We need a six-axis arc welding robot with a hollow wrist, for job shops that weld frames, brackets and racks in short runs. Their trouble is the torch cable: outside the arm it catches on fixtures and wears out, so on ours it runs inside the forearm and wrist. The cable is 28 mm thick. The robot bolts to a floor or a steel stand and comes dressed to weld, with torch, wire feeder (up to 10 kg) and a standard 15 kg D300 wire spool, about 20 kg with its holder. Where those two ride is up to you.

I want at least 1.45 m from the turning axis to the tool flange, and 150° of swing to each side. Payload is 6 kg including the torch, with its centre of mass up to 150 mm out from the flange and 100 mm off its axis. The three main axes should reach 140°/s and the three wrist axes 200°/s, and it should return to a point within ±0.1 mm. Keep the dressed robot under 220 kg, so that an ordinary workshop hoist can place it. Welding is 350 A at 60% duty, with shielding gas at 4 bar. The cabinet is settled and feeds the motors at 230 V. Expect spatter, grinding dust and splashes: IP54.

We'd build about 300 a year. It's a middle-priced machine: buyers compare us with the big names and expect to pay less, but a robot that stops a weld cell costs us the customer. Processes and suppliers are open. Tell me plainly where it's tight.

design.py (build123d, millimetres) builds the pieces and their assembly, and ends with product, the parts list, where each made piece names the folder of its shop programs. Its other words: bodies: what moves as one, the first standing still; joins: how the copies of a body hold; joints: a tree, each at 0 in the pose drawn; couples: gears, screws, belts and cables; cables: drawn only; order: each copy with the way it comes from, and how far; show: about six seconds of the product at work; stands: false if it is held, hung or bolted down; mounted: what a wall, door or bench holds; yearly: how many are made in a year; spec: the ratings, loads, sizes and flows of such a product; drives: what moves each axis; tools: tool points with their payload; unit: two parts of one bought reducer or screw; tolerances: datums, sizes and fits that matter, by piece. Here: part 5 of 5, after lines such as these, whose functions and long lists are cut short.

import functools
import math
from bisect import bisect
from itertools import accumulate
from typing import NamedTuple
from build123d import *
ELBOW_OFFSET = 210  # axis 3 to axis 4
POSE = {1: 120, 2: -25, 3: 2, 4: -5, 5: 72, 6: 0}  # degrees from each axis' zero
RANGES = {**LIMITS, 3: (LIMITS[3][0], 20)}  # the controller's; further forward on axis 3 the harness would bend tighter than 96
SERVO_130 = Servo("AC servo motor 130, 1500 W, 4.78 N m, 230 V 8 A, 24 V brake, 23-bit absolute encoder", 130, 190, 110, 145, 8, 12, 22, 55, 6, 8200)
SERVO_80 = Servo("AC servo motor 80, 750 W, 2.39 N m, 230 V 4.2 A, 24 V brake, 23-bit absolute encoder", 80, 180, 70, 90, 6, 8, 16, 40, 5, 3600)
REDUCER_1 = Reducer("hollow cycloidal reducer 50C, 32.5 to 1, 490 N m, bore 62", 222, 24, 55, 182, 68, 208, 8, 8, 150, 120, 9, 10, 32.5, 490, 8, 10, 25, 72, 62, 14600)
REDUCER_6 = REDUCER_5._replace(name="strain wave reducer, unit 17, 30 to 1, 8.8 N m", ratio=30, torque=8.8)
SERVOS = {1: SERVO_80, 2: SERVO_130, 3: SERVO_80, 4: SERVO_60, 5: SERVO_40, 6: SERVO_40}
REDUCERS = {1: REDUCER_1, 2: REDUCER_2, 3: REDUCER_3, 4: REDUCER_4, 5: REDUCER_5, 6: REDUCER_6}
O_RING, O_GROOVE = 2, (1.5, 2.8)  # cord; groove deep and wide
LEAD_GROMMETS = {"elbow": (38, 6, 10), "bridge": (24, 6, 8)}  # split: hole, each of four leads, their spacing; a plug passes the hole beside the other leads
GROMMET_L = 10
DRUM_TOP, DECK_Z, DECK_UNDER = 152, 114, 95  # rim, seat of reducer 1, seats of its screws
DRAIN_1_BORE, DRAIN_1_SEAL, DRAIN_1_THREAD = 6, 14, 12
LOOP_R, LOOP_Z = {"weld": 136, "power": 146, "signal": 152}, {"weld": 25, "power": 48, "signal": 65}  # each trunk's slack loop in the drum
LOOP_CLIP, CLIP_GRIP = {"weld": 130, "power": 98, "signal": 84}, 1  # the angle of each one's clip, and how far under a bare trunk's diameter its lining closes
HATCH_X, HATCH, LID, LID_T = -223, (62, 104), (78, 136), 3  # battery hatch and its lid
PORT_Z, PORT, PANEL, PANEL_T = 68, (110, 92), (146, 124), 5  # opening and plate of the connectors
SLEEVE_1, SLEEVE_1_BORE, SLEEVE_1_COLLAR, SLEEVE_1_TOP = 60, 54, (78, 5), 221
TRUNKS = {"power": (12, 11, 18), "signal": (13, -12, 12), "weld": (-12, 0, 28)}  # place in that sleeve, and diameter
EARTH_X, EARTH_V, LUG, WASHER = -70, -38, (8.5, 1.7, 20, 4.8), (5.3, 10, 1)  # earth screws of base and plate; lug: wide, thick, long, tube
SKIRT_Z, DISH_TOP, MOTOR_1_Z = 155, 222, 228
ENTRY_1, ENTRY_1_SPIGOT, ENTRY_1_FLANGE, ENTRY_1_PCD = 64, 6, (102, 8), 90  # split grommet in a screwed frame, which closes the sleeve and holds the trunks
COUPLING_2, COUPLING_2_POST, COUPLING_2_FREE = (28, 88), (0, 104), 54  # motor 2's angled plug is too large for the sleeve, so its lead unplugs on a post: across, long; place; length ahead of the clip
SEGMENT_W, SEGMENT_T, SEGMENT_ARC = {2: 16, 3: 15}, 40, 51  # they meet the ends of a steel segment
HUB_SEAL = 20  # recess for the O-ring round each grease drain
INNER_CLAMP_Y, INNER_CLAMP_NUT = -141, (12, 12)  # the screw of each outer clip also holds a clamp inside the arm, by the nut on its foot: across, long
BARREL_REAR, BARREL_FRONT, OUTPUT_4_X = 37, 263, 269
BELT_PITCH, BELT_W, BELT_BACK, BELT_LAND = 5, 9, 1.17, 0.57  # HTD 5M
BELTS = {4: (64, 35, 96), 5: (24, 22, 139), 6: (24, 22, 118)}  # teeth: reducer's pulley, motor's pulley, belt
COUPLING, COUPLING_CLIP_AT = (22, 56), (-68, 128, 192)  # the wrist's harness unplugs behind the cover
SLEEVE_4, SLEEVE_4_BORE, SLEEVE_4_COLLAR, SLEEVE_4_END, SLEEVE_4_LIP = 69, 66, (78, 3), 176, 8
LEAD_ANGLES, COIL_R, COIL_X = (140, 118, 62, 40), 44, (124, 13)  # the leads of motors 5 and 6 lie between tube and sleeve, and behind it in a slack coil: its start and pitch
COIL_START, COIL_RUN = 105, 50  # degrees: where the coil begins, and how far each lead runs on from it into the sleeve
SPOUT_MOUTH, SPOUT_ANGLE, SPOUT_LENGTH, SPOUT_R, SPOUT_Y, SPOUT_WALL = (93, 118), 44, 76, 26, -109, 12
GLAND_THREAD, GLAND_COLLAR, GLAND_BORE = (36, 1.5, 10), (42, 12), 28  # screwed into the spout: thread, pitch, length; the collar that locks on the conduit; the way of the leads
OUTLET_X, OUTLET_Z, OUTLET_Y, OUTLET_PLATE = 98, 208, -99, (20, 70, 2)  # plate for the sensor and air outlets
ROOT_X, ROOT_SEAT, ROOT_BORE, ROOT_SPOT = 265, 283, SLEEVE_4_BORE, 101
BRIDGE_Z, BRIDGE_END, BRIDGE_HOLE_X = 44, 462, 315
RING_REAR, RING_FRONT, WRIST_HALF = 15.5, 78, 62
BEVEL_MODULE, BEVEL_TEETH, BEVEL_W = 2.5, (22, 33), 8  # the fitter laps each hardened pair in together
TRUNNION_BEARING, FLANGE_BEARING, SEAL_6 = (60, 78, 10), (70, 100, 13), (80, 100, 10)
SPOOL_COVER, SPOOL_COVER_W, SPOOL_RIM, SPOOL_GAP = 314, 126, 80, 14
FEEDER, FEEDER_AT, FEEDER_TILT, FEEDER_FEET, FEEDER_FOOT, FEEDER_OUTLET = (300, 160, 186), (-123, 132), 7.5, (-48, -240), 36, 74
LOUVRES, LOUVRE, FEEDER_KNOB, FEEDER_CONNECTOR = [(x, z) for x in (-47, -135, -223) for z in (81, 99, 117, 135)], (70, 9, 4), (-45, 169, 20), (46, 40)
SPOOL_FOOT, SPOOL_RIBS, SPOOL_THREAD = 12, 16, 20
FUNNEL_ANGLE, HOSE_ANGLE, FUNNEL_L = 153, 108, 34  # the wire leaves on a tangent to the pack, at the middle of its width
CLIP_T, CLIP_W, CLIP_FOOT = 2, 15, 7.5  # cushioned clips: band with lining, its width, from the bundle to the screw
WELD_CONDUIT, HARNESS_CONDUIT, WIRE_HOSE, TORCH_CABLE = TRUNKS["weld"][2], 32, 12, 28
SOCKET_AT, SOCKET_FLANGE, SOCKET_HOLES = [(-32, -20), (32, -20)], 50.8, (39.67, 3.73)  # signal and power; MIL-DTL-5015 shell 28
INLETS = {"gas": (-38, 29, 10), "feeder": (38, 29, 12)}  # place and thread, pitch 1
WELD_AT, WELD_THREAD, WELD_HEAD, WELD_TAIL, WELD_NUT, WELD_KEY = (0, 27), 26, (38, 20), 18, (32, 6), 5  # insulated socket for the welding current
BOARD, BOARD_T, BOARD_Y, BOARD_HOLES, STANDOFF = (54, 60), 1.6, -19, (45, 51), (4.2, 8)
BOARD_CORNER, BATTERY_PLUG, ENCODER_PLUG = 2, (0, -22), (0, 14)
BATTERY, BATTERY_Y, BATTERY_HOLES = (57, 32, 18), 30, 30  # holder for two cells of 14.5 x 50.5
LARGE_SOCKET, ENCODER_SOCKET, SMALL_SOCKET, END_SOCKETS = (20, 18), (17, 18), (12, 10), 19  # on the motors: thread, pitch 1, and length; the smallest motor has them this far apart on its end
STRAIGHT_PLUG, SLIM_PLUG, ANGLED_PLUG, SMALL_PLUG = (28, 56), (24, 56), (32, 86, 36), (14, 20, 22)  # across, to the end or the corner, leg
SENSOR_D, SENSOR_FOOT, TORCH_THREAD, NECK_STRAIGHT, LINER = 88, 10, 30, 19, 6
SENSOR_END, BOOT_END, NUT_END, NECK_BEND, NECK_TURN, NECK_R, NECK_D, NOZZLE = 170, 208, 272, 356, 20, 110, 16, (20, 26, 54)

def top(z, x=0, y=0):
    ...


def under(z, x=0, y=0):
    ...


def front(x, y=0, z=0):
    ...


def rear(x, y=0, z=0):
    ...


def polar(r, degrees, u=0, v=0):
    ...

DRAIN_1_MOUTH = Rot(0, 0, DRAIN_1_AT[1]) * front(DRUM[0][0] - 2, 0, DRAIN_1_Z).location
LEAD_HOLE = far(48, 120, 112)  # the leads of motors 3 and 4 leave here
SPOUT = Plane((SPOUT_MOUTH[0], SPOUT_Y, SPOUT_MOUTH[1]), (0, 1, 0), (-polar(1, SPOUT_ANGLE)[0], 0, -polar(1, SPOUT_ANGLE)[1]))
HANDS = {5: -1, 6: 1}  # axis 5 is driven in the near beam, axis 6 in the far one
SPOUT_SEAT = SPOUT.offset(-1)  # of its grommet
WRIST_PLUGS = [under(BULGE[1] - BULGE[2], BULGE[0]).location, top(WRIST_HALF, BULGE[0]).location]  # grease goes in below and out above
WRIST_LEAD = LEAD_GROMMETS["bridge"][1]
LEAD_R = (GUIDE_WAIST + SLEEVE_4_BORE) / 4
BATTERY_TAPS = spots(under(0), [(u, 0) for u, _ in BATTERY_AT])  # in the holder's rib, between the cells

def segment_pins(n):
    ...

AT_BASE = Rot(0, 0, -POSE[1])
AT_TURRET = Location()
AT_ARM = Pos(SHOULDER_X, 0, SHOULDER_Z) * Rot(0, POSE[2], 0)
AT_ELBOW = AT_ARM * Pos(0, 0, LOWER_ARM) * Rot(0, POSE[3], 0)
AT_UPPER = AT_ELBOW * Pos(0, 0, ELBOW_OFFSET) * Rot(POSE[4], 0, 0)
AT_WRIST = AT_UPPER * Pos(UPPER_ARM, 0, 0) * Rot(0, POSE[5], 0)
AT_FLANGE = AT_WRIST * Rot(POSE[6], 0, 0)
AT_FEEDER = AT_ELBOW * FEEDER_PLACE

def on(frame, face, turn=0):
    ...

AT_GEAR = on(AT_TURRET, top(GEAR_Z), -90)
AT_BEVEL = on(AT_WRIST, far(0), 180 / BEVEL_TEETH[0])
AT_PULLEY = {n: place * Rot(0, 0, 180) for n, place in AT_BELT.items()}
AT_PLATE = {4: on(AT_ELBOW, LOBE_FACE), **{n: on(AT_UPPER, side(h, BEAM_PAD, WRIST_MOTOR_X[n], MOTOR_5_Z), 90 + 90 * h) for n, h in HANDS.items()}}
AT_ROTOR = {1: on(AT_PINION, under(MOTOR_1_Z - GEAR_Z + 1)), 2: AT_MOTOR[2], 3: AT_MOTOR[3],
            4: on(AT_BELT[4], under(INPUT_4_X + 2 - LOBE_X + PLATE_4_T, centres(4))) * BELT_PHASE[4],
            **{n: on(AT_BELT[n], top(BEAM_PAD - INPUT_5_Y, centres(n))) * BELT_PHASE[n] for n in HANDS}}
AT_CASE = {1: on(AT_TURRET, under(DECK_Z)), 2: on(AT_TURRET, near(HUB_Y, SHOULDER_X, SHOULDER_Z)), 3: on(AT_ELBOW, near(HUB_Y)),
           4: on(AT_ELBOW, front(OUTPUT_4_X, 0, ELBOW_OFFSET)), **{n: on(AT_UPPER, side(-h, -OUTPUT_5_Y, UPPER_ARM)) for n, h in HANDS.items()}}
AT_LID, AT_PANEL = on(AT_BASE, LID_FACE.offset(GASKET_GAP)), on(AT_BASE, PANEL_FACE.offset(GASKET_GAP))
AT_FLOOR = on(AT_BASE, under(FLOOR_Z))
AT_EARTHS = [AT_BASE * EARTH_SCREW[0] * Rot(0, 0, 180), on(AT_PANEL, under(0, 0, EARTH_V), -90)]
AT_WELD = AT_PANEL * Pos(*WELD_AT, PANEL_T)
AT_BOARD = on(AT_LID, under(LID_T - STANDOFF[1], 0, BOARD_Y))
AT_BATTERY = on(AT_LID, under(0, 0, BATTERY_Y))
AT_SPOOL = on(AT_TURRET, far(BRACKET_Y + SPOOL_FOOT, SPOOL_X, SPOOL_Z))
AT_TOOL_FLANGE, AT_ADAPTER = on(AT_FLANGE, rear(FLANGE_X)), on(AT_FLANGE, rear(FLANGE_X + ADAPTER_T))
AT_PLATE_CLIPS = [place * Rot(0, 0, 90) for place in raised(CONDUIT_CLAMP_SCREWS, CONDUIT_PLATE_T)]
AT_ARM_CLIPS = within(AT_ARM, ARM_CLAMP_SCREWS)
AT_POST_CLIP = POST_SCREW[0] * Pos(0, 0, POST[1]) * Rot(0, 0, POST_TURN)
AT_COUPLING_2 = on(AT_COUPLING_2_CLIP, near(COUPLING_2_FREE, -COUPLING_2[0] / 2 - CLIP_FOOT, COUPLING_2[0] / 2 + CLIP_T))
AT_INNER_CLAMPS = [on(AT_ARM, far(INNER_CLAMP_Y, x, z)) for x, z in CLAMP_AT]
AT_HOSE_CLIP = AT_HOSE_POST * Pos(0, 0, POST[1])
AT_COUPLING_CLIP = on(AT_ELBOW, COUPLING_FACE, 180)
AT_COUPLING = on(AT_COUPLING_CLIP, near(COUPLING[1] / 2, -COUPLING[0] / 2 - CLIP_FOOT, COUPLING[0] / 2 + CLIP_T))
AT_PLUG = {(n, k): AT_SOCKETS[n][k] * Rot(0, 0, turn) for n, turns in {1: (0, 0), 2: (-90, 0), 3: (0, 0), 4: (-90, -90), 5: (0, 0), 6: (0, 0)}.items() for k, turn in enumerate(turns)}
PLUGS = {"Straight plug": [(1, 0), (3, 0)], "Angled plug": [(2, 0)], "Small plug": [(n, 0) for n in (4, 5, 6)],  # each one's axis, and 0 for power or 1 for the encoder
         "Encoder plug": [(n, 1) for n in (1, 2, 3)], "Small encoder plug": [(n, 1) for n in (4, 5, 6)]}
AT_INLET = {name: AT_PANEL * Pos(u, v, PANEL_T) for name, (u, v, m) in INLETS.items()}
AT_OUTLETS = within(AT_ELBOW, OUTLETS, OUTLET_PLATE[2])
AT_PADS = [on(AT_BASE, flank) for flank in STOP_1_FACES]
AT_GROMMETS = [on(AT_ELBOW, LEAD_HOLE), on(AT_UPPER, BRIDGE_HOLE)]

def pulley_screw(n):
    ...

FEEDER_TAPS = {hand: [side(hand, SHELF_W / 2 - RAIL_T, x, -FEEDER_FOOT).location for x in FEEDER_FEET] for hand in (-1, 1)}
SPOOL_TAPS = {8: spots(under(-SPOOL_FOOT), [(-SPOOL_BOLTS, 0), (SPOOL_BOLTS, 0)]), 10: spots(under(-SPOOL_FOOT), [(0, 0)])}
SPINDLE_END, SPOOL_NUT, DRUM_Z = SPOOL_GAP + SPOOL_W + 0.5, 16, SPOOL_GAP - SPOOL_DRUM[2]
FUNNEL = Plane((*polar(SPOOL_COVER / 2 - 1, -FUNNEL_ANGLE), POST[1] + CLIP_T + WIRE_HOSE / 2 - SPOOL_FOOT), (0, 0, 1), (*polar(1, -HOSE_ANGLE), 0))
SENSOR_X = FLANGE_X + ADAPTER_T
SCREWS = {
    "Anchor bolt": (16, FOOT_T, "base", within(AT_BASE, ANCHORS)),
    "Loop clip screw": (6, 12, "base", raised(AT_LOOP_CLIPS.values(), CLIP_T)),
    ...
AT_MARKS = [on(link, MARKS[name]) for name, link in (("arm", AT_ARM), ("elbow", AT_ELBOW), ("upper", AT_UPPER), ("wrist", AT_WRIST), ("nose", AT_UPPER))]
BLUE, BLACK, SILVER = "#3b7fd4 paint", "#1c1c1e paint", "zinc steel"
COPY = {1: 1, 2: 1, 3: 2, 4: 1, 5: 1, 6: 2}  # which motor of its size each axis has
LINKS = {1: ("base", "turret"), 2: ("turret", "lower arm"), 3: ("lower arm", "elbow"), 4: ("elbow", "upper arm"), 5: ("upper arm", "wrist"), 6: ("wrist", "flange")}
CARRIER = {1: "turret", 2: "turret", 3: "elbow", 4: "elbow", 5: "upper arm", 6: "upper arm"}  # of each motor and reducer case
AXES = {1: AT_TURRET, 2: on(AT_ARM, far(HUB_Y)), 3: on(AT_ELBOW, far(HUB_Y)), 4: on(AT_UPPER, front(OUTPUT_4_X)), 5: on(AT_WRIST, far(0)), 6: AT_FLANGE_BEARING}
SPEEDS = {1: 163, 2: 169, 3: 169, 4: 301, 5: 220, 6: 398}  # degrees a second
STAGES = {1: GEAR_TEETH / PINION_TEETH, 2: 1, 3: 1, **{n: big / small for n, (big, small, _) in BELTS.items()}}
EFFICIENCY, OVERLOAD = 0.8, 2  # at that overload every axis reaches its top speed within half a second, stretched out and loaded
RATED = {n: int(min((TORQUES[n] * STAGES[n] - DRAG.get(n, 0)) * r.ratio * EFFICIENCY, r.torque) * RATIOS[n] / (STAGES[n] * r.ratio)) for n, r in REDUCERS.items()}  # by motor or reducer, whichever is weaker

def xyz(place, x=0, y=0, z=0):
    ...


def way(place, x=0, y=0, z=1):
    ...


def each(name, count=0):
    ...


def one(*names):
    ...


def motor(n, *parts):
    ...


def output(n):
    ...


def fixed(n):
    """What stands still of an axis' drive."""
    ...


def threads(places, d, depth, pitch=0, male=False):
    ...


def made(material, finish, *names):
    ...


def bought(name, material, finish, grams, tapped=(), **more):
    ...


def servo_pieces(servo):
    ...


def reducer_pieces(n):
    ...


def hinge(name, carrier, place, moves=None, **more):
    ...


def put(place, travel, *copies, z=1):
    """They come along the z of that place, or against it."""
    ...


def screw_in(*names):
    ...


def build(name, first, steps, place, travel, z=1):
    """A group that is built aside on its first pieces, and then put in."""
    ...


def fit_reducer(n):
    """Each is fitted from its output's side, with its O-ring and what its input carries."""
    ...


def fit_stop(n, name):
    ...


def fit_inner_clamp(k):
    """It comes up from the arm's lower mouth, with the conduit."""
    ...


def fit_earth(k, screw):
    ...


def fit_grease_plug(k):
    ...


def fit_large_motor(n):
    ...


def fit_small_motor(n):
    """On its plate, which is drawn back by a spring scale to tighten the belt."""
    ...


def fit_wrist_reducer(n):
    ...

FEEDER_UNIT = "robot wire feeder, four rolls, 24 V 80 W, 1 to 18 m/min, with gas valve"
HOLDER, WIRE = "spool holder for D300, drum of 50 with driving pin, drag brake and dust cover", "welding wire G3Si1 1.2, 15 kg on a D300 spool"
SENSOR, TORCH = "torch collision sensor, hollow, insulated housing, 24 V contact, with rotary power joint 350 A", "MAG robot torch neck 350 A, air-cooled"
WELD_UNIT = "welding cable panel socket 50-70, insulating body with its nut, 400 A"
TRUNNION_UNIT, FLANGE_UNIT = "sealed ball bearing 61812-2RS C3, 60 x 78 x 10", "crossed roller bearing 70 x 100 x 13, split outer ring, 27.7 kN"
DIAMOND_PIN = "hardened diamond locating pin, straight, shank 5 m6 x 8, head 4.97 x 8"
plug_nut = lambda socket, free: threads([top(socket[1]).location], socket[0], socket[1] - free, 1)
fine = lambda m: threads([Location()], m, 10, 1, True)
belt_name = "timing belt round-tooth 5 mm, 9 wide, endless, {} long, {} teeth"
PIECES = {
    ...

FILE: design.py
    **made("rubber NBR", "black rubber", "Elbow gasket", "Beam gasket", "Lid gasket", "Panel gasket", "Belt gasket"),
    **made("foam", "black rubber", "Floor gasket"),
    **made("FR4", "green plastic", "Battery board"),
    **{name: entry for servo in SERVOS.values() for name, entry in servo_pieces(servo).items()},
    **{name: entry for n in REDUCERS for name, entry in reducer_pieces(n).items()},
    **{f"Servo {servo.frame} O-ring": {"bought": f"ORING {servo.spigot + O_RING}x{O_RING}"} for servo in (SERVO_130, SERVO_80)},
    **{f"Reducer {n} O-ring": {"bought": f"ORING {REDUCERS[n].pilot - 2 * O_GROOVE[0]:g}x{O_RING}"} for n in (1, 2, 3, 4)},
    **{f"{name} O-ring": {"bought": f"ORING {bore}x{O_RING}"} for name, bore in (("Sleeve", SLEEVE_1_COLLAR[0] - 2 * O_RING), ("Hub", HUB_SEAL - 2 * O_RING), ("Drain", DRAIN_1_SEAL - 2 * O_RING), ("Retainer", FLANGE_BEARING[1]))},
    **{name: {"bought": f"ISO4762 M{m}x{length}", "finish": SILVER} for name, (m, length, _, _) in SCREWS.items()},
    "Anchor bolt": bought("socket head floor anchor M16 x 120", "bolt steel 23MnB4", "blackened steel", 90),
    **{f"Belt {n}": bought(belt_name.format(teeth * BELT_PITCH, teeth), "rubber", "black rubber", teeth * 0.153, flexible=True) for n, (_, _, teeth) in BELTS.items()},
    "Straight plug": bought("keyed circular power plug M20, 5 poles and earth, straight, IP65, 250 V 15 A", "zinc", BLACK, 60, plug_nut(LARGE_SOCKET, 4)),
    "Angled plug": bought("keyed circular power plug M20, 5 poles and earth, angled, IP65, 250 V 25 A", "zinc", BLACK, 140, plug_nut(LARGE_SOCKET, 4)),
    "Encoder plug": bought("keyed circular signal plug M17, 8 poles, screened, straight, IP65, 60 V 3 A", "zinc", BLACK, 45, plug_nut(ENCODER_SOCKET, 4)),
    # Neither of the two M12 codings goes into the other's socket; their keys and contacts are left out
    "Small plug": bought("keyed circular plug M12, M-coded, 5 poles and earth, angled, IP67, 630 V 8 A", "PA6", "black plastic", 18, plug_nut(SMALL_SOCKET, 1)),
    "Small encoder plug": bought("keyed circular plug M12, A-coded, 8 poles, screened, angled, IP67, 30 V 2 A", "PA6", "black plastic", 18, plug_nut(SMALL_SOCKET, 1)),
    "Shoulder coupling": bought("keyed in-line power plug and socket M23, 5 poles and earth, IP67, 630 V 28 A", "zinc", BLACK, 190),
    "Harness coupling": bought("keyed in-line plug and socket, 24 contacts, 250 V 5 A", "PA6", "black plastic", 35),
    "Roll motor pulley": bought("timing pulley HTD 5M, 35 teeth, 9 mm belt, bore 14", "aluminium 6061", "aluminium", 86, threads(pulley_screw(4), 4, 6)),
    "Wrist motor pulley": bought("timing pulley HTD 5M, 22 teeth, 9 mm belt, bore 8", "aluminium 6061", "aluminium", 35, threads(pulley_screw(5), 4, 6)),
    "Key set screw": {"bought": "ISO4026 M4x4"},
    "Pulley set screw": {"bought": "ISO4026 M4x6"},
    "Wrist plug": {"bought": "ISO4026 M6x8"},
    "Dish plug": {"bought": "ISO4026 M8x8"},
    "Deck plug": {"bought": "ISO4026 M8x8"},
    "Base plug": {"bought": "ISO4026 M12x12"},
    "Earth washer": {"bought": "ISO7089 M5"},
    "Earth lug": bought("bare ring terminal 4 mm2, M5", "copper, tinned", "tin", 1.5),
    "Hub dowel": bought(DIAMOND_PIN, "bearing steel 100Cr6", "steel", 2),
    "Flange pin": {"bought": "ISO2338 5x16"},
    "Sensor pin": bought(DIAMOND_PIN, "bearing steel 100Cr6", "steel", 2),
    "Shoulder stop dowel": bought("hardened dowel pin ISO 8734, 8 m6 x 40", "bearing steel 100Cr6", "steel", 15.7),
    "Elbow stop dowel": bought("hardened dowel pin ISO 8734, 6 m6 x 32", "bearing steel 100Cr6", "steel", 7.1),
    "Standoff": {"bought": "STANDOFF M3x8"},
    "Trunnion inner ring": bought(TRUNNION_UNIT, "bearing steel 100Cr6", "steel", 55),
    "Trunnion outer ring": bought(TRUNNION_UNIT, "bearing steel 100Cr6", "steel", 49),
    "Flange inner ring": bought(FLANGE_UNIT, "bearing steel 100Cr6", "steel", 150),
    "Flange outer ring": bought(FLANGE_UNIT, "bearing steel 100Cr6", "steel", 200),
    "Sleeve seal": bought("rotary shaft seal 60 x 80 x 8, type A, nbr", "rubber NBR", "black rubber", 39),
    "Flange seal": bought("rotary shaft seal 80 x 100 x 10, type A, nbr", "rubber NBR", "black rubber", 60),
    "Bush seal": bought("rotary shaft seal 55 x 63 x 5, single lip, nbr", "rubber NBR", "black rubber", 7),
    "Guide seal": bought("rotary shaft seal 55 x 68 x 8, type A, nbr", "rubber NBR", "black rubber", 20),
    "End cap": bought("sealing end cap 32 x 4, nbr", "rubber NBR", "black rubber", 5),
    "Grease nipple": bought("cone-head grease nipple M6", SILVER, SILVER, 3.1, threads([Location()], 6, 5.5, male=True)),
    "Drain plug": bought("screw plug DIN908 M10x1, steel, hexagon socket 5", "mild steel S235", SILVER, 7.3, threads([Location()], 10, 8, 1, True)),
    "Sealing ring": bought("flat sealing ring DIN 7603 10 x 14 x 1, copper, for M10", "copper, annealed", "copper", 0.6),
    "Harness clip": bought("conduit clip 32 mm, band 15 wide, steel, M6", SILVER, SILVER, 22),
    "Power trunk clip": bought("cushioned cable clip 17 mm, rubber-lined, grips a cable of 18, band 15 wide, steel, M6", SILVER, SILVER, 14),
    "Signal trunk clip": bought("cushioned cable clip 11 mm, rubber-lined, grips a cable of 12, band 15 wide, steel, M6", SILVER, SILVER, 11),
    "Inner clamp": bought("hinged conduit clamp 32 mm, ribbed, band 15 wide, steel, with nut M6 on its foot", SILVER, SILVER, 28, threads([under(0).location], 6, INNER_CLAMP_NUT[1] - 1)),
    "Conduit clip": bought("conduit clip 28 mm, band 15 wide, steel, M6", SILVER, SILVER, 20),
    "Coupling clip": bought("conduit clip 22 mm, band 15 wide, steel, M6", SILVER, SILVER, 16),
    "Hose clip": bought("conduit clip 12 mm, band 15 wide, steel, M6", SILVER, SILVER, 11),
    "Grommet": bought("split cable entry grommet for a 38 mm hole, grips four cables of 6", "rubber NBR", "black rubber", 17),
    "Bridge grommet": bought("split cable entry grommet for a 24 mm hole, grips four cables of 6", "rubber NBR", "black rubber", 6),
    "Lead seal": bought("one-part polyurethane sealant from a cartridge, 40 Shore A, -40 to 90 C", "rubber", "black rubber", 12),
    "Spout grommet": bought("split conduit gland M36 x 1.5, IP66, locks in the ribs of a corrugated conduit of 32", "PA6", "black plastic", 12,
                            threads([Location()], GLAND_THREAD[0], GLAND_THREAD[2], GLAND_THREAD[1], True)),
    "Entry grommet": bought("split cable entry plate with rubber grommets, screwed, IP66, for a 64 mm hole, clamps cables of 28, 18 and 12", "PA6", "black plastic", 80),
    "Base socket": bought("power receptacle MIL-DTL-5015 shell 28, 37 contacts, insert in the normal position, 500 V 13 A", "aluminium 6061", "aluminium", 90),
    "Signal socket": bought("signal receptacle MIL-DTL-5015 shell 28, 37 contacts, insert in position W, 500 V 13 A", "aluminium 6061", "aluminium", 90),
    "Welding socket": bought(WELD_UNIT, "PA6-GF30", "black plastic", 60, threads([Location()], WELD_THREAD, WELD_TAIL, 1.5, True)),
    "Welding socket nut": bought(WELD_UNIT, "PA6-GF30", "black plastic", 3, threads([top(WELD_NUT[1]).location], WELD_THREAD, WELD_NUT[1], 1.5)),
    "Gas coupling": bought("bulkhead gas coupling M10x1, 10 bar", "brass C360", "brass", 22, fine(INLETS["gas"][2])),
    "Feeder socket": bought("keyed panel socket M12, 5 poles, 60 V 4 A", "brass C360", "chrome", 25, fine(INLETS["feeder"][2])),
    "Sensor socket": bought("keyed panel socket M10, 4 poles, 30 V 3 A", "brass C360", "chrome", 20, fine(10)),
    "Battery": bought("encoder battery pack 3.6 V 5.2 Ah, two lithium cells ER14505 in a holder", "ABS", "white plastic", 50, threads(BATTERY_TAPS, 3, 5)),
    "Feeder": bought(FEEDER_UNIT, "steel DC01", "#555865 paint", 6000, threads([front(0, *FEEDER_KNOB[:2]).location], FEEDER_KNOB[2] - 8, 10) + threads([front(0, 0, FEEDER_OUTLET).location], FEEDER_CONNECTOR[0], 10, 1.5)),
    "Feeder frame": bought(FEEDER_UNIT, "PA6", "black plastic", 500, threads(FEEDER_TAPS[-1] + FEEDER_TAPS[1], 6, 16)),
    "Feeder latch": bought(FEEDER_UNIT, "PA6", "black plastic", 40),
    "Feeder knob": bought(FEEDER_UNIT, "ABS", "#3a4fb0 plastic", 10, threads([Location()], FEEDER_KNOB[2] - 8, 10, male=True)),
    "Feeder connector": bought(FEEDER_UNIT, "brass C360", "black plastic", 250, threads([Location()], FEEDER_CONNECTOR[0], 10, 1.5, True)),
    "Spool hub": bought(HOLDER, "PA6-GF30", "black plastic", 280, threads(SPOOL_TAPS[8], 8, 20) + threads(SPOOL_TAPS[10], 10, 25) + threads([top(SPOOL_COVER_W + SPOOL_NUT).location], SPOOL_THREAD, 28, 2.5, True)),
    "Spool drum": bought(HOLDER, "PA6-GF30", "black plastic", 220),
    "Spool cover": bought(HOLDER, "PC", "clear", 380),
    "Spool lid": bought("lid of the spool's dust cover", "PC", "clear", 340),
    "Spool nut": bought("hand nut M20 of the spool holder", "PA6-GF30", "black plastic", 45, threads([top(SPOOL_NUT).location], SPOOL_THREAD, SPOOL_NUT, 2.5)),
    "Spool": bought(WIRE, "PS", "#5b6478 plastic", 900),
    "Welding wire": bought(WIRE, "mild steel S235", "copper", 15000),
    "Sensor body": bought(SENSOR, "aluminium 6061", "aluminium", 430),
    "Sensor liner": bought(SENSOR, "phenolic laminate", "black plastic", 45),
    "Sensor core": bought(SENSOR, "aluminium 6061", "aluminium", 275, threads([top(BOOT_END + 16).location], TORCH_THREAD, 16, 1.5, True)),
    "Sensor swivel": bought(SENSOR, "brass C360", "black plastic", 280),
    "Sensor boot": bought(SENSOR, "PA6", "black plastic", 110),
    "Torch nut": bought(TORCH, "stainless steel 304", "steel", 260, threads([front(BOOT_END + 18).location], TORCH_THREAD, 18, 1.5)),
    "Torch neck": bought(TORCH, "copper", "chrome", 270),
    "Torch insulator": bought(TORCH, "bakelite", "black plastic", 12),
    "Gas nozzle": bought(TORCH, "copper", "copper", 60),
    "Contact tip": bought(TORCH, "copper", "copper", 30),
}

BODIES = {
    "base": one("Base"),
    "turret": one("Turret", "Sleeve seal", "Conduit plate", "Cable guard", "Spool stand", "Spool arm", "Spool hub", "Spool cover", "Spool lid", "Spool nut", "Hose clip")
    + one("Shoulder stop", "Harness post", "Harness clip", "Entry grommet", "Sealing ring", "Drain plug") + each("Stand spacer", 4) + fixed(1) + fixed(2) + each("Grease nipple", 2) + each("Conduit clip", 2)
    + each("Dish plug", 4) + each("Shoulder stop dowel", 2) + ["Harness post-2", "Harness post-3", "Conduit clip-6", "Shoulder coupling-1"],
    "lower arm": one("Lower arm", "Zero mark") + output(2) + output(3) + each("Drain plug", 3)[1:] + each("Sealing ring", 3)[1:] + each("Hub O-ring", 2)
    + each("Shoulder buffer", 2) + each("Elbow buffer", 2) + each("Inner clamp", 2) + ["Hub dowel-2", "Hub dowel-3", "Conduit clip-3", "Conduit clip-4"],
    "elbow": one("Elbow housing", "Elbow cover", "Elbow gasket", "Outlet plate", "Cable guide", "Roll motor plate", "Grommet", "Feeder shelf", "Feeder rail", "Feeder", "Feeder frame",
                 "Feeder latch", "Feeder knob", "Feeder connector", "Elbow stop", "Spout grommet", "Guide seal", "Belt cover", "Belt gasket", "Coupling clip", "Harness coupling")
    + fixed(3) + fixed(4) + each("Elbow stop dowel", 2) + each("Sensor socket", 2) + ["Grease nipple-3", "Zero mark-2"],
    "upper arm": one("Upper arm", "Near beam cover", "Far beam cover", "Roll sleeve", "Guide tube", "Lead seal", "Bridge grommet", "Trunnion inner ring", "Bevel shim") + output(4) + fixed(5) + fixed(6)
    + each("Beam gasket", 2) + each("Wrist motor plate", 2) + ["Hub dowel-4", "Zero mark-3", "Zero mark-5"],
    "wrist": one("Wrist housing", "Bearing retainer", "Trunnion outer ring", "Flange outer ring", "Flange seal", "End cap", "Wrist bush", "Retainer O-ring") + each("Wrist plug", 2) + output(5) + ["Zero mark-4"],
    "flange": one("Tool flange", "Bevel gear", "Gear shim", "Bush seal", "Flange inner ring", "Flange pin", "Torch adapter", "Sensor pin", "Sensor body", "Sensor liner", "Sensor core", "Sensor boot",
                  "Torch nut", "Torch neck", "Torch insulator", "Gas nozzle", "Contact tip"),
    "swivel": one("Sensor swivel"),
    "spool": one("Spool drum", "Spool", "Welding wire"),
    "centre gear": one("Centre gear", "Reducer 1 input"),
    "bevel pinion": one("Bevel pinion") + output(6),
    "rotor 1": motor(1, "rotor") + one("Pinion", "Key set screw"),
    **{f"rotor {n}": motor(n, "rotor") + [f"Reducer {n} input-1", f"Key set screw-{n}"] for n in (2, 3)},
    "rotor 4": motor(4, "rotor") + one("Roll motor pulley", "Pulley set screw"),
    "input 4": one("Roll pulley", "Reducer 4 input"),
    **{f"rotor {n}": motor(n, "rotor") + [f"Wrist motor pulley-{COPY[n]}", f"Pulley set screw-{n - 3}"] for n in HANDS},
    **{f"input {n}": [f"Wrist pulley-{COPY[n]}", f"Reducer {n} input-1"] for n in HANDS},
}
for screw_name, (_, _, screw_body, _) in SCREWS.items():
    BODIES[screw_body] += each(screw_name)

# The base stands on an open trestle until it is anchored. The harness is made up on the bench with the connector plate, and is pulled in from there, plugs first and one at a time;
# none is wider than 28, and the branches are folded back along the trunks. Motor 2's power lead unplugs from it on the turret, and the wrist's leads at the elbow; those go in from the bridge,
# coupling first. The conduits, their gland and the grommets are split, and are closed round the leads once these lie in place.
# The sealant goes round the wrist's leads from the front, on primed faces, once the guide tube is home.
# The upper inner clamp is closed on the harness' conduit at a mark 298 from the end that seats in the gland.
# Each diamond pin is pressed in with its lands across the line to its pilot.
# The shims are ground until the bevel teeth mark in the middle and have 0.05 of backlash. The gear rooms are greased before the covers go on. The trunnion's outer ring and the wrist bush go in with retaining compound.
ORDER = [
    {"put": one("Base")},
    *[put(place, 10, f"Base buffer-{k}") for k, place in enumerate(AT_PADS, 1)], put(AT_BASE * DRAIN_1_MOUTH, 12, "Base plug-1"), put(AT_BASE, 50, *each("Deck plug", 4)),
    put(AT_BASE, 65, "Base sleeve-1", "Hub dowel-1", "Drain O-ring-1"), put(AT_BASE, 115, "Sleeve O-ring-1"),
    *build("turret", one("Turret"), [put(AT_TURRET, 10, *each("Dish plug", 4)), put(AT_TURRET, 70, "Sleeve seal-1", z=-1), *fit_reducer(1)], AT_TURRET, 130),
    *screw_in("Base hub screw"), *fit_earth(0, "Base earth screw"), put(AT_TURRET, 10, "Entry grommet-1", "Harness post-1", "Harness post-3"), put(AT_TURRET, 10, "Harness clip-1"),
    *build("shoulder coupling", one("Shoulder coupling"), [put(AT_COUPLING_2, COUPLING_2[1], "Conduit clip-6")], AT_TURRET, 20), *screw_in("Entry screw", "Post screw"),
    put(AT_BASE, 75, "Conduit clip-5", *one("Power trunk clip", "Signal trunk clip"), z=-1), *screw_in("Loop clip screw"),
    *fit_large_motor(1), *fit_grease_plug(0), *fit_reducer(2), *fit_stop(2, "Shoulder"), *fit_large_motor(2),
    *build("lower arm", one("Lower arm"), [put(AXES[2], 20, "Hub dowel-2", "Hub dowel-3", *each("Hub O-ring", 2)), put(AXES[2], 60, *each("Shoulder buffer", 2), *each("Elbow buffer", 2))],
           AT_CASE[2], 60), *screw_in("Shoulder hub screw"),
    *build("elbow", one("Elbow housing"), [
        *fit_reducer(3), *fit_stop(3, "Elbow"), *fit_large_motor(3), *fit_reducer(4), *fit_small_motor(4),
        put(AXES[4], 45, "Belt gasket-1"), put(AXES[4], 45, "Belt cover-1"), *screw_in("Belt cover screw"), put(AXES[3], 15, "Grommet-1")], AXES[3], 60),
    *screw_in("Elbow hub screw"), *fit_grease_plug(1), *fit_grease_plug(2),
    *build("upper arm", one("Upper arm"), [put(AXES[4], 20, "Roll sleeve-1", "Hub dowel-4", z=-1), put(AT_GROMMETS[1], 12, "Bridge grommet-1")], AXES[4], 100), *screw_in("Root screw"),
    put(AXES[4], 250, "Guide tube-1", z=-1), {"put": one("Lead seal"), "in_place": "poured"}, put(AXES[4], 15, "Guide seal-1", z=-1), put(AXES[4], 10, "Cable guide-1", z=-1), *screw_in("Guide screw"),
    *build("coupling", one("Harness coupling"), [put(AT_COUPLING, COUPLING[1], "Coupling clip-1")], AT_COUPLING_CLIP, 20), *screw_in("Coupling clip screw"),
    *build("wrist", one("Wrist housing"), [
        put(AXES[5], 15, "Trunnion inner ring-1", "Trunnion outer ring-1"),
        *[put(AT_WRIST * place, 10, f"Wrist plug-{k}") for k, place in enumerate(WRIST_PLUGS, 1)]], AXES[6], 130),
    *fit_wrist_reducer(5), *screw_in("Cheek screw"), put(AXES[5], 65, "End cap-1"), put(AXES[6], 65, "Wrist bush-1"), put(AXES[6], 5, "Retainer O-ring-1"),
    *build("flange", one("Tool flange"), [
        *build("retainer", one("Bearing retainer"), [put(AXES[6], 15, "Flange seal-1")], AXES[6], 45, -1),
        put(AXES[6], 25, "Flange inner ring-1", "Flange outer ring-1", z=-1), put(AXES[6], 10, "Gear shim-1", z=-1), put(AXES[6], 10, "Bevel gear-1", z=-1), *screw_in("Bevel gear screw"),
        put(AXES[6], 12, "Bush seal-1", z=-1), put(AXES[6], 10, "Flange pin-1")], AXES[6], 65),
    *screw_in("Retainer screw"), *fit_wrist_reducer(6), *fit_small_motor(5), *fit_small_motor(6),
    put(AT_PLATE[5], 20, "Beam gasket-1"), put(AT_PLATE[5], 20, "Near beam cover-1"), put(AT_PLATE[6], 20, "Beam gasket-2"), put(AT_PLATE[6], 20, "Far beam cover-1"),
    *screw_in("Near cover screw", "Far cover screw"), put(AT_CASE[3], 10, "Elbow gasket-1"),
    *build("elbow cover", one("Elbow cover"), [
        put(on(AT_ELBOW, SPOUT), 14, "Spout grommet-1"), put(AT_OUTLETS[0], 10, "Outlet plate-1"), *screw_in("Outlet plate screw"), put(AT_OUTLETS[0], 12, *each("Sensor socket", 2))], AT_CASE[3], 10),
    *screw_in("Elbow cover screw"), *[put(place, 5, f"Zero mark-{k}") for k, place in enumerate(AT_MARKS, 1)],
    put(AT_PANEL, 10, "Panel gasket-1"), put(AT_LID, 10, "Lid gasket-1"),
    *build("connector plate", one("Connector plate"), [
        *fit_earth(1, "Plate earth screw"), put(AT_PANEL, 20, *one("Base socket", "Signal socket", "Welding socket", "Gas coupling", "Feeder socket")), *screw_in("Socket screw"),
        put(AT_PANEL, 15, "Welding socket nut-1", z=-1)], AT_PANEL, 20), *screw_in("Panel screw"),
    *build("battery lid", one("Battery lid"), [
        put(AT_LID, 10, *each("Standoff", 4)), put(AT_BOARD, 10, "Battery board-1", "Battery-1"), *screw_in("Board screw", "Battery screw")], AT_LID, 20), *screw_in("Lid screw"),
    put(AT_FLOOR, 12, "Floor gasket-1"), put(AT_FLOOR, 12, "Base floor-1"), *screw_in("Floor screw"),
    put(AT_TURRET, 10, "Cable guard-1"), *screw_in("Guard screw"), put(AT_CASE[2], 10, "Conduit plate-1"), *screw_in("Conduit plate screw"),
    fit_inner_clamp(1), fit_inner_clamp(0), put(AT_CASE[2], 10, *each("Conduit clip", 4)), *screw_in("Plate clip screw", "Arm clip screw"),
    put(AT_SPOOL, 10, *each("Stand spacer", 4)),
    *build("spool bracket", one("Spool stand"), [
        put(AT_SPOOL, 10, "Spool arm-1", z=-1), *screw_in("Spool arm screw"), put(AT_SPOOL, 10, "Spool hub-1", "Spool drum-1", "Spool cover-1"), put(AT_SPOOL, 10, "Harness post-2"), put(AT_SPOOL, 10, "Hose clip-1"),
        *screw_in("Spool hub screw", "Spindle screw", "Hose clip screw")], AT_SPOOL, 10), *screw_in("Stand screw"),
    put(AT_SPOOL, 135, "Spool-1", "Welding wire-1"), put(AT_SPOOL, 35, "Spool lid-1"), put(AT_SPOOL, 20, "Spool nut-1"),
    put(AT_ELBOW, 10, "Feeder shelf-1"), *screw_in("Shelf screw"), put(AT_ELBOW, 10, "Feeder rail-1"), *screw_in("Rail screw"),
    put(AT_ELBOW, 60, *one("Feeder", "Feeder frame", "Feeder latch", "Feeder knob", "Feeder connector")), *screw_in("Near feeder screw", "Far feeder screw"),
    *build("adapter", one("Torch adapter"), [put(AXES[6], 10, "Sensor pin-1")], AXES[6], 15), *screw_in("Adapter screw"),
    put(AXES[6], 25, *one("Sensor body", "Sensor liner", "Sensor core", "Sensor swivel", "Sensor boot")), *screw_in("Sensor screw"),
    put(AXES[6], 20, *one("Torch nut", "Torch neck", "Torch insulator", "Gas nozzle", "Contact tip")),
    *[{"put": [name], "path": [[0, 0, SCREWS["Anchor bolt"][1] + 4], [*xyz(place)[:2], 0]]} for name, place in zip(each("Anchor bolt"), SCREWS["Anchor bolt"][3])],
]

FRAMES = {"base": AT_BASE, "turret": AT_TURRET, "lower arm": AT_ARM, "elbow": AT_ELBOW, "upper arm": AT_UPPER, "wrist": AT_WRIST, "flange": AT_FLANGE, "swivel": AT_FLANGE}
BUNDLE = WRIST_LEAD / 2 + 0.1  # from the middle of four leads to each one's, both ways


def via(body, *stations, shift=(0, 0, 0)):
    """Points and headings in a link's coordinates."""
    return [[body, xyz(FRAMES[body] * Pos(shift), *station[:3]), way(FRAMES[body], *station[3:])] for station in stations]


def at(body, place, z=0, heading=1):
    return [[body, xyz(place, z=z), way(place, z=heading)]]


def into_plug(n, k):
    corner, leg = (SMALL_PLUG if n > 3 else ANGLED_PLUG)[1:]
    end = Pos(0, 0, (STRAIGHT_PLUG, SLIM_PLUG)[k][1]) if (n, k) in PLUGS["Straight plug"] + PLUGS["Encoder plug"] else front(leg, 0, corner).location
    return at(CARRIER[n], AT_PLUG[n, k] * end, heading=-1)


def cable(d, *runs, finish="black rubber"):
    return {"d": d, "finish": finish, "through": [point for run in runs for point in run]}

def out_of_sleeve(trunk):
    return via("turret", (*TRUNKS[trunk][:2], MOTOR_1_Z + ENTRY_1_FLANGE[1], 0, 0, 1))


def up_the_sleeve(trunk):
    """The trunks turn with the turret's grommet; they are laid untwisted with axis 1 at zero."""
    return via("turret", (*TRUNKS[trunk][:2], DECK_UNDER, 0, 0, 1)) + out_of_sleeve(trunk)


def slack_loop(name):
    """From its clip about half round the drum. A metre lies free between clip and grommet, so axis 1 twists it by 165 degrees a metre at most."""
    return via("base", *[(*polar(LOOP_R[name], a), LOOP_Z[name], *polar(1, a - 90), 0) for a in (LOOP_CLIP[name], 65, 20, -25, -70)])


def through_clip(body, place, d, heading=1):
    return [[body, xyz(place, -d / 2 - CLIP_FOOT, 0, d / 2 + CLIP_T), way(place, 0, heading, 0)]]


def elbow_lead(n, k, u, v, *stations):
    """From the spout through the elbow and its grommet to motor 3 or 4."""
    x, y, z = LEAD_HOLE.origin
    half = LEAD_GROMMETS["elbow"][2] / 2
    return cable(6, via("elbow", (98, SPOUT_Y, 123, 1, 0, 1), (141, -100, 156, 1, 0.6, 0.3), (172, -66, 163, 0.2, 1, 0), shift=(3.3 * u, 0, 3.3 * v)),
                 via("elbow", (162, -22, 145, -0.7, 0.7, -0.6), (x, y - 22, z, 0, 1, 0), (x, y + 4, z, 0, 1, 0), shift=(half * u, 0, half * v)), via("elbow", *stations), into_plug(n, k))


def to_coupling(u, v):
    return cable(WRIST_LEAD, via("elbow", (98, SPOUT_Y, 123, 1, 0, 1), (131, -97, 147, 1, 0.6, 0.2), shift=(0, BUNDLE * v, -BUNDLE * u)), at("elbow", AT_COUPLING * Pos(-BUNDLE * u, -BUNDLE * v)))


def slack_coil(angle, along, out):
    """Two turns round the guide tube, which open and close as axis 4 turns; each lead leaves them short of its angle."""
    start, pitch, first, steps = *COIL_X, COIL_START, 8
    arc = first + 720 - angle - COIL_RUN
    turns = [(start + pitch * arc / 360 * k / steps + BUNDLE * along, first - arc * k / steps) for k in range(steps + 1)]
    return via("elbow", *[(x, *polar(COIL_R + BUNDLE * out, a, 0, ELBOW_OFFSET), 0.05, *polar(1, a - 90)) for x, a in turns])


def wrist_lead(n, k, angle, u, v, *stations):
    """From the coupling round the coil, through axis 4 between guide tube and roll sleeve, and through the bridge to motor 5 or 6."""
    y, z = polar(LEAD_R, angle)
    half = LEAD_GROMMETS["bridge"][2] / 2
    rise = [(BRIDGE_HOLE_X + half * u, half * v, BRIDGE_Z + h, 0, 0, 1) for h in (0, GROMMET_L)]
    return cable(WRIST_LEAD, at("elbow", AT_COUPLING * Pos(BUNDLE * v, -BUNDLE * u), COUPLING[1]), slack_coil(angle, -v, -u),
                 via("upper arm", (SLEEVE_4_END, y, z, 1, 0, 0), (ROOT_SEAT + 2, y, z, 1, 0, 0), *rise, *stations), into_plug(n, k))


# Electrics. The cabinet, which is left out, holds the six servo stages, the safety relay and the supplies; its stop buttons cut the stages and the brakes' rail.
#   The cabinet also holds the mains breaker and the supplies' fuses; each stage limits its motor's current and heat. The battery's fuse and diodes are on the battery board.
#   230 V three-phase from stage n to motor n: 8 A rated and 16 A peak on axis 2, 4.2 and 8.4 A on axes 1 and 3, 2.8 and 5.6 A on axis 4, 1 and 2 A on axes 5 and 6.
#   Each phase of axis 2 has two contacts of the power socket. The power trunk has cores of 1.5 mm2 for axis 2, 0.75 for axes 1, 3 and 4, and 0.34 for the wrist and the brakes.
#   Earth runs from the power socket to a screw of its own on the base and on the connector plate, and in each power lead to the motor's frame, which sits on a bare face of its link.
#   24 V 4 A from the safety relay's outputs to the six brakes. Both run from the power socket by the power trunk and each motor's power lead.
#   5 V 1.2 A and one serial pair from each stage to its encoder, from the signal socket by the signal trunk and each motor's encoder lead.
#   The power lead of motor 2 passes the shoulder coupling. The power and encoder leads of motors 5 and 6, each screened and 6 across, pass the harness coupling in the elbow.
#   No power plug fits an encoder's socket: M20 and M17 on motors 1 to 3, M-coded and A-coded M12 on motors 4 to 6, and two positions of the insert at the base.
#   3.6 V from the battery, by the battery board and the signal trunk, keeps the encoders' counts while the cabinet is off.
#   24 V 0.1 A from the I/O board by the signal trunk to the sensor sockets, and on by the grey lead and the torch cable to the collision sensor's contact.
#   Welding current of 350 A at 60% duty, 24 V 4 A for the feeder and its gas valve, and the gas come from the welding source to the three inlets, and run in the outer conduit.
#   The welding cable is 70 mm2. The socket's body, the feeder's floor, the swivel's sheath and the sensor's liner keep its current off the robot; it returns from the work by the source's own cable.
#   The torch cable ends in the sensor's swivel, so axis 6 doesn't twist it.
CONDUIT_MOUTH = (49, -67, 312, 0.5, -0.85, 0.05)
WELD_MOUTH = (*polar(LOOP_R["weld"], 150), LOOP_Z["weld"], *polar(1, 60), 0)
AT_CONNECTOR = on(AT_FEEDER, front(0, 0, FEEDER_OUTLET))
CABLES = [
    # power trunk, signal trunk
    cable(TRUNKS["power"][2], at("base", AT_PANEL * Pos(*SOCKET_AT[1]), PANEL_T - 14, -1), via("base", (-168, 36, 56, 1, 0.45, -0.35), (-104, 103, 50, 1, 1, 0)), slack_loop("power"),
          via("base", (-114, -103, 39, -0.45, 1, -0.55), (-75, 0, 21, 1, 0.55, 0.4)), up_the_sleeve("power"), via("turret", CONDUIT_MOUTH)),
    cable(TRUNKS["signal"][2], at("base", AT_PANEL * Pos(*SOCKET_AT[0]), PANEL_T - 14, -1), via("base", (-179, -1, 71, 1, 0.95, -0.3), (-136, 77, 66, 0.4, 1, 0)), slack_loop("signal"),
          via("base", (-61, -114, 66, -1, 0.7, -0.1), (-113, -34, 47, 0.1, 1, -0.25), (-50, 23, 36, 1, 0.1, 0.2)), up_the_sleeve("signal"), via("turret", CONDUIT_MOUTH)),
    # their branches to motors 1 and 2
    cable(8, out_of_sleeve("power"), via("turret", (-40, -28, 290, -1, -0.2, 0.5), (-116, -48, 332, -1, -0.7, 0.3), (-122, -88, 346, 0.7, -0.8, 0.1)), into_plug(1, 0)),
    cable(6, out_of_sleeve("signal"), via("turret", (-50, -20, 330, -0.7, -0.2, 1), (-135, -55, 388, -1, -0.7, 0.2), (-138, -92, 390, 0.8, -0.7, 0)), into_plug(1, 1)),
    cable(10, out_of_sleeve("power"), at("turret", AT_COUPLING_2)),
    cable(10, at("turret", AT_COUPLING_2, COUPLING_2[1]), via("turret", (25, 167, 325, 0.3, 0.85, 1)), into_plug(2, 0)),
    cable(6, out_of_sleeve("signal"), via("turret", (-2, 55, 335, 0, 1, 0.7), (15, 190, 410, 0, 0.5, 1)), into_plug(2, 1)),
    # the harness of axes 3 to 6, in its conduit inside the lower arm; from the upper clamp to the gland it lies in a slack bow over the hub of axis 3, for that axis' whole range
    cable(HARNESS_CONDUIT, via("turret", CONDUIT_MOUTH), through_clip("turret", AT_POST_CLIP, HARNESS_CONDUIT), via("turret", (159, -133, 325, 1, -0.1, 0.4)),
          via("lower arm", (25, -138, 0, 0.05, 0.1, 1)), *[through_clip("lower arm", place, HARNESS_CONDUIT, -1) for place in AT_INNER_CLAMPS],
          via("lower arm", (-1, -127, 574, -0.48, -0.19, 1), (-5, -130, 674, 0.38, 0.13, 1)), via("elbow", (57, -113, 94, 1, 0.21, 0.46)), at("elbow", on(AT_ELBOW, SPOUT_SEAT), heading=-1)),
    elbow_lead(3, 0, -1, -1, (55, 122, 128, -0.8, 0.6, 0.2)),
    elbow_lead(3, 1, -1, 1, (55, 138, 136, -0.7, 0.7, 0.1)),
    elbow_lead(4, 0, 1, 1, (112, 160, 135, -0.6, 0.7, 0.4)),
    elbow_lead(4, 1, 1, -1, (95, 180, 135, -0.9, 0.4, 0.4)),
    *[to_coupling(u, v) for u in (-1, 1) for v in (-1, 1)],
    wrist_lead(5, 0, LEAD_ANGLES[1], -1, -1, (315, 25, 77, 0.15, 1, -0.1)),
    wrist_lead(5, 1, LEAD_ANGLES[0], 1, -1, (321, 31, 73, 0.05, 1, -0.4)),
    wrist_lead(6, 0, LEAD_ANGLES[3], 1, 1, (314, 52, 69, 0.3, 1, -0.5), (361, 70, 57, 1, 0, 0), (388, 39, 61, 0, -1, 0), (376, -30, 53, 0.1, -1, 0)),
    wrist_lead(6, 1, LEAD_ANGLES[2], -1, 1, (307, 37, 70, 0, 1, -0.55), (374, 61, 72, 1, -0.15, 0.65), (394, 39, 82, 0.2, -1, -0.1), (379, -43, 88, 0.65, -1, -0.65)),
    *[cable(3, via("elbow", (98, SPOUT_Y - 4 * k, 123, 1, 0, 1), (144, OUTLET_Y - 2, 168, 0.5, 0.1, 1)), at("elbow", place, -10)) for k, place in enumerate(AT_OUTLETS)],
    # earth wires
    *[cable(3, at("base", AT_PANEL * Pos(*SOCKET_AT[1]) * Pos(-14, v), PANEL_T - 14, -1), via("base", *stations), at("base", place * front(LUG[2] - LUG[0] / 2, 0, LUG[3] / 2).location, heading=-1), finish="#9ac832 plastic")
      for place, v, stations in zip(AT_EARTHS, (-4, 4), ([(-175, 8, 78, 1, -0.1, -0.1), (-120, 0, 86, 1, 0, 0.15)], [(-232, 7, 72, 0, -0.4, -1), (-250, 1, 56, -1, -0.1, 0)]))],
    # battery to board, and board to signal socket
    *[cable(2, at("base", AT_BATTERY * Pos(x, 0), BATTERY[2]), via("base", (HATCH_X + x, 18, 110, 0, -1, 0)), at("base", AT_BOARD * Pos(x, 0) * Pos(*BATTERY_PLUG), BOARD_T, -1), finish=colour)
      for x, colour in ((-1.25, "red plastic"), (1.25, "black plastic"))],
    cable(4, at("base", AT_BOARD * Pos(*ENCODER_PLUG), BOARD_T), at("base", AT_PANEL * Pos(*SOCKET_AT[0]) * Pos(0, -12), PANEL_T - 14)),
    # welding conduit: current, gas and the feeder's lead, outside the lower arm
    cable(WELD_CONDUIT, via("base", WELD_MOUTH), slack_loop("weld"), via("base", (-83, -119, 28, -0.75, 1, -0.1), (-71, -29, 22, 1, 0.8, 0.1)), up_the_sleeve("weld"),
          via("turret", (-58, -8, 328, -0.85, -0.35, 0.5), (-152, -75, 361, -0.5, -0.85, -0.1), (-150, -166, 329, 0.55, -0.75, -0.4)),
          through_clip("turret", AT_PLATE_CLIPS[0], WELD_CONDUIT, -1), through_clip("turret", AT_PLATE_CLIPS[1], WELD_CONDUIT, -1),
          via("lower arm", (-37, -192, -96, 0.8, 0, 0.55), (15, -184, -5, 0.05, 0.03, 1)),
          through_clip("lower arm", AT_ARM_CLIPS[0], WELD_CONDUIT), through_clip("lower arm", AT_ARM_CLIPS[1], WELD_CONDUIT),
          via("elbow", (-48, -168, 2, -0.65, 0.15, 0.75), (-98, -125, 128, -0.05, 0.45, 0.9)), at("elbow", AT_CONNECTOR * Pos(0, 0, 26) * Rot(0, -90, 0), FEEDER_CONNECTOR[0] / 2, -1)),
    cable(16, at("base", AT_WELD, -WELD_TAIL, -1), via("base", WELD_MOUTH, shift=(3, -2, 0))),
    *[cable(d, at("base", AT_INLET[name], -10, -1), via("base", WELD_MOUTH, shift=(-7, 4, z))) for name, d, z in (("gas", 6, 3), ("feeder", 5, -3))],
    # wire hose, whose loop lets the feeder go right forward; torch cable; sensor lead
    cable(WIRE_HOSE, at("turret", on(AT_SPOOL, FUNNEL), FUNNEL_L), through_clip("turret", AT_HOSE_CLIP, WIRE_HOSE, -1),
          via("turret", (-600, 280, 830, -1, -0.15, 0), (-760, 235, 610, -0.2, -0.15, -1), (-960, 175, 400, -1, -0.2, 0), (-1150, 100, 680, 0, -0.2, 1), (-900, 15, 1010, 1, -0.1, 0.4)),
          at("elbow", on(AT_FEEDER, rear(-FEEDER[0], 0, FEEDER_OUTLET)), 26, -1)),
    cable(TORCH_CABLE, at("elbow", AT_CONNECTOR, FEEDER_CONNECTOR[1] - 10), via("elbow", (BARREL_REAR, 0, ELBOW_OFFSET - 4, 1, 0, 0.05)),
          via("upper arm", (ROOT_SEAT, 0, -2, 1, 0, -0.04), (395, 0, -16, 1, 0, 0.1), (550, 0, 66, 1, 0, 0.12)), via("wrist", (RING_REAR + 10, 0, 0, 1, 0, 0)), via("swivel", (SENSOR_X, 0, 0, 1, 0, 0))),
    cable(5, at("elbow", AT_OUTLETS[0], 26), via("elbow", (-10, -80, 236, -1, 0.35, -0.2)), at("elbow", AT_CONNECTOR * Pos(0, 0, 34) * Rot(0, -90, 0) * Rot(-35, 0, 0), FEEDER_CONNECTOR[0] / 2, -1), finish="light grey plastic"),
]

product = {
    "name": "Six-axis hollow-wrist arc welding robot",
    "yearly": 300,
    "pieces": PIECES,
    "bodies": BODIES,
    "joins": [["Hub dowel-1", "Base-1", "press"], ["Hub dowel-2", "Lower arm-1", "press"], ["Hub dowel-3", "Lower arm-1", "press"], ["Hub dowel-4", "Upper arm-1", "press"],
              ["Flange pin-1", "Tool flange-1", "press"], ["Sleeve seal-1", "Turret-1", "press"], ["Flange seal-1", "Bearing retainer-1", "press"], ["End cap-1", "Wrist housing-1", "press"],
              ["Trunnion outer ring-1", "Wrist housing-1", "press"], ["Grommet-1", "Elbow housing-1", "press"], ["Bridge grommet-1", "Upper arm-1", "press"],
              ["Sensor pin-1", "Torch adapter-1", "press"], *[[pin, f"{name} stop-1", "press"] for name in ("Shoulder", "Elbow") for pin in each(f"{name} stop dowel", 2)],
              ["Roll sleeve-1", "Upper arm-1", "press"], ["Guide tube-1", "Roll sleeve-1", "press"], ["Guide seal-1", "Elbow housing-1", "press"],
              *[["Lead seal-1", name, "glue"] for name in one("Upper arm", "Guide tube")],
              ["Wrist bush-1", "Wrist housing-1", "press"], ["Bush seal-1", "Bevel gear-1", "press"], ["Harness coupling-1", "Coupling clip-1", "clamp"], ["Shoulder coupling-1", "Conduit clip-6", "clamp"],
              *[[name, "Base-1", "glue"] for name in each("Base buffer", 2)], *[[name, "Lower arm-1", "glue"] for name in each("Shoulder buffer", 2) + each("Elbow buffer", 2)],
              ["Feeder latch-1", "Feeder-1", "press"],  # it is hinged on the feeder as sold, and clicks shut
              *[[name, "Battery lid-1", "press"] for name in each("Standoff", 4)],
              *[[f"Zero mark-{k}", name, "glue"] for k, name in enumerate(one("Lower arm", "Elbow housing", "Upper arm", "Wrist housing", "Upper arm"), 1)]],
    # The ranges are the controller's; buffers end axes 1 to 3 a little further on, but forward on axis 3 only at +82. The controller also keeps the feeder off the cable guard and the torch off the robot and the floor, and a fence keeps people away.
    "joints": [*[hinge(f"axis {n}", LINKS[n][0], AXES[n], LINKS[n][1], range=[end - POSE[n] for end in RANGES[n]]) for n in AXES],
               *[hinge(f"rotor {n}", CARRIER[n], AT_ROTOR[n]) for n in AXES], *[hinge(f"input {n}", CARRIER[n], AT_PULLEY[n]) for n in BELTS],
               hinge("centre gear", "turret", AT_GEAR), hinge("bevel pinion", "wrist", AT_BEVEL),
               hinge("swivel", "flange", AT_ADAPTER, holds_by="load"),  # the torch cable holds it
               hinge("spool", "turret", AT_SPOOL, holds_by=one("Spool hub", "Spool drum"))],
    "couples": [{"follows": "centre gear", "drive": "axis 1", "ratio": REDUCER_1.ratio, "between": one("Reducer 1 input", "Reducer 1 output"), "unit": True},
                {"follows": "rotor 1", "drive": "centre gear", "ratio": STAGES[1], "between": one("Pinion", "Centre gear")},
                *[{"follows": f"rotor {n}", "drive": f"axis {n}", "ratio": hand * REDUCERS[n].ratio, "between": one(f"Reducer {n} input", f"Reducer {n} output"), "unit": True} for n, hand in ((2, -1), (3, 1))],
                *[{"follows": f"input {n}", "drive": f"axis {n}", "ratio": REDUCERS[n].ratio, "between": one(f"Reducer {n} input", f"Reducer {n} output"), "unit": True} for n in (4, 5)],
                {"follows": "bevel pinion", "drive": "axis 6", "ratio": -BEVEL_TEETH[1] / BEVEL_TEETH[0], "between": one("Bevel pinion", "Bevel gear")},
                # reducer 6 sits in the upper arm, so its input also turns with axis 5
                {"follows": "input 6", "drive": "bevel pinion", "ratio": -REDUCER_6.ratio, "between": one("Reducer 6 input", "Reducer 6 output"), "unit": True},
                {"follows": "rotor 4", "drive": "input 4", "between": one("Roll motor pulley", "Roll pulley"), "belt": "Belt 4-1"},
                *[{"follows": f"rotor {n}", "drive": f"input {n}", "between": [f"Wrist motor pulley-{COPY[n]}", f"Wrist pulley-{COPY[n]}"], "belt": f"Belt {n}-1"} for n in HANDS]],
    "drives": [{"joint": f"axis {n}", "by": motor(n, "stator", "rotor"), "rated": RATED[n], "peak": OVERLOAD * RATED[n], "speed": SPEEDS[n], "brake": True,
                **({"with": "axis 5"} if n == 6 else {})} for n in AXES],
    "tools": [{"on": "Tool flange-1", "at": xyz(AT_TOOL_FLANGE), "payload_kg": 6}],
    "cables": CABLES,
    "order": ORDER,
    # Both dowel holes of a stop are reamed in one set-up, and held close to each other: both dowels bear the blow.
    "tolerances": {f"{name} stop": {"general": "ISO 2768-mK", "datums": [[round(c, 2) for c in (*polar(REDUCERS[n].pcd / 2, -6), 0)], xyz(segment_pins(n)[0], z=-SEGMENT_T / 2)],
                                    "features": [{"at": xyz(pin, z=-SEGMENT_T / 2), "size": "H7", "position": 0.02} for pin in segment_pins(n)]}
                   for name, n in (("Shoulder", 2), ("Elbow", 3))},
    "show": [{"move": {"axis 1": -35, "axis 2": 45, "axis 3": -10, "axis 5": -25}, "seconds": 1.5},
             {"move": {"axis 1": -5, "axis 2": 55, "axis 3": -22, "axis 4": 25, "axis 6": 90}, "seconds": 2, "steady": True},
             {"move": {"axis 1": 25, "axis 2": 45, "axis 3": -10, "axis 4": -30, "axis 5": -45, "axis 6": 200}, "seconds": 1.5, "steady": True},
             {"move": {"axis 2": 10, "axis 3": -25, "axis 4": 0, "axis 5": -110, "axis 6": -170}, "seconds": 1.2},
             {"move": {f"axis {n}": 0 for n in AXES}, "seconds": 1.2}],
    "stands": False,
    "mounted": ["Base-1", *each("Anchor bolt")],
    "spec": {"grams": 196000, "volts": 230, "ip": 54,
             "loads": [{"on": "Feeder rail-1", "newtons": 100, "way": [0, 0, -1]}, {"on": "Spool hub-1", "newtons": 200, "way": [0, 0, -1]}],
             # beyond its coupling the gas runs in a hose, through the feeder's valve and in the torch cable
             "flows": [{"of": "argon", "bar": 4, "in": xyz(AT_INLET["gas"], z=24), "out": xyz(AT_INLET["gas"], z=-8), "bore": 4}]},
}
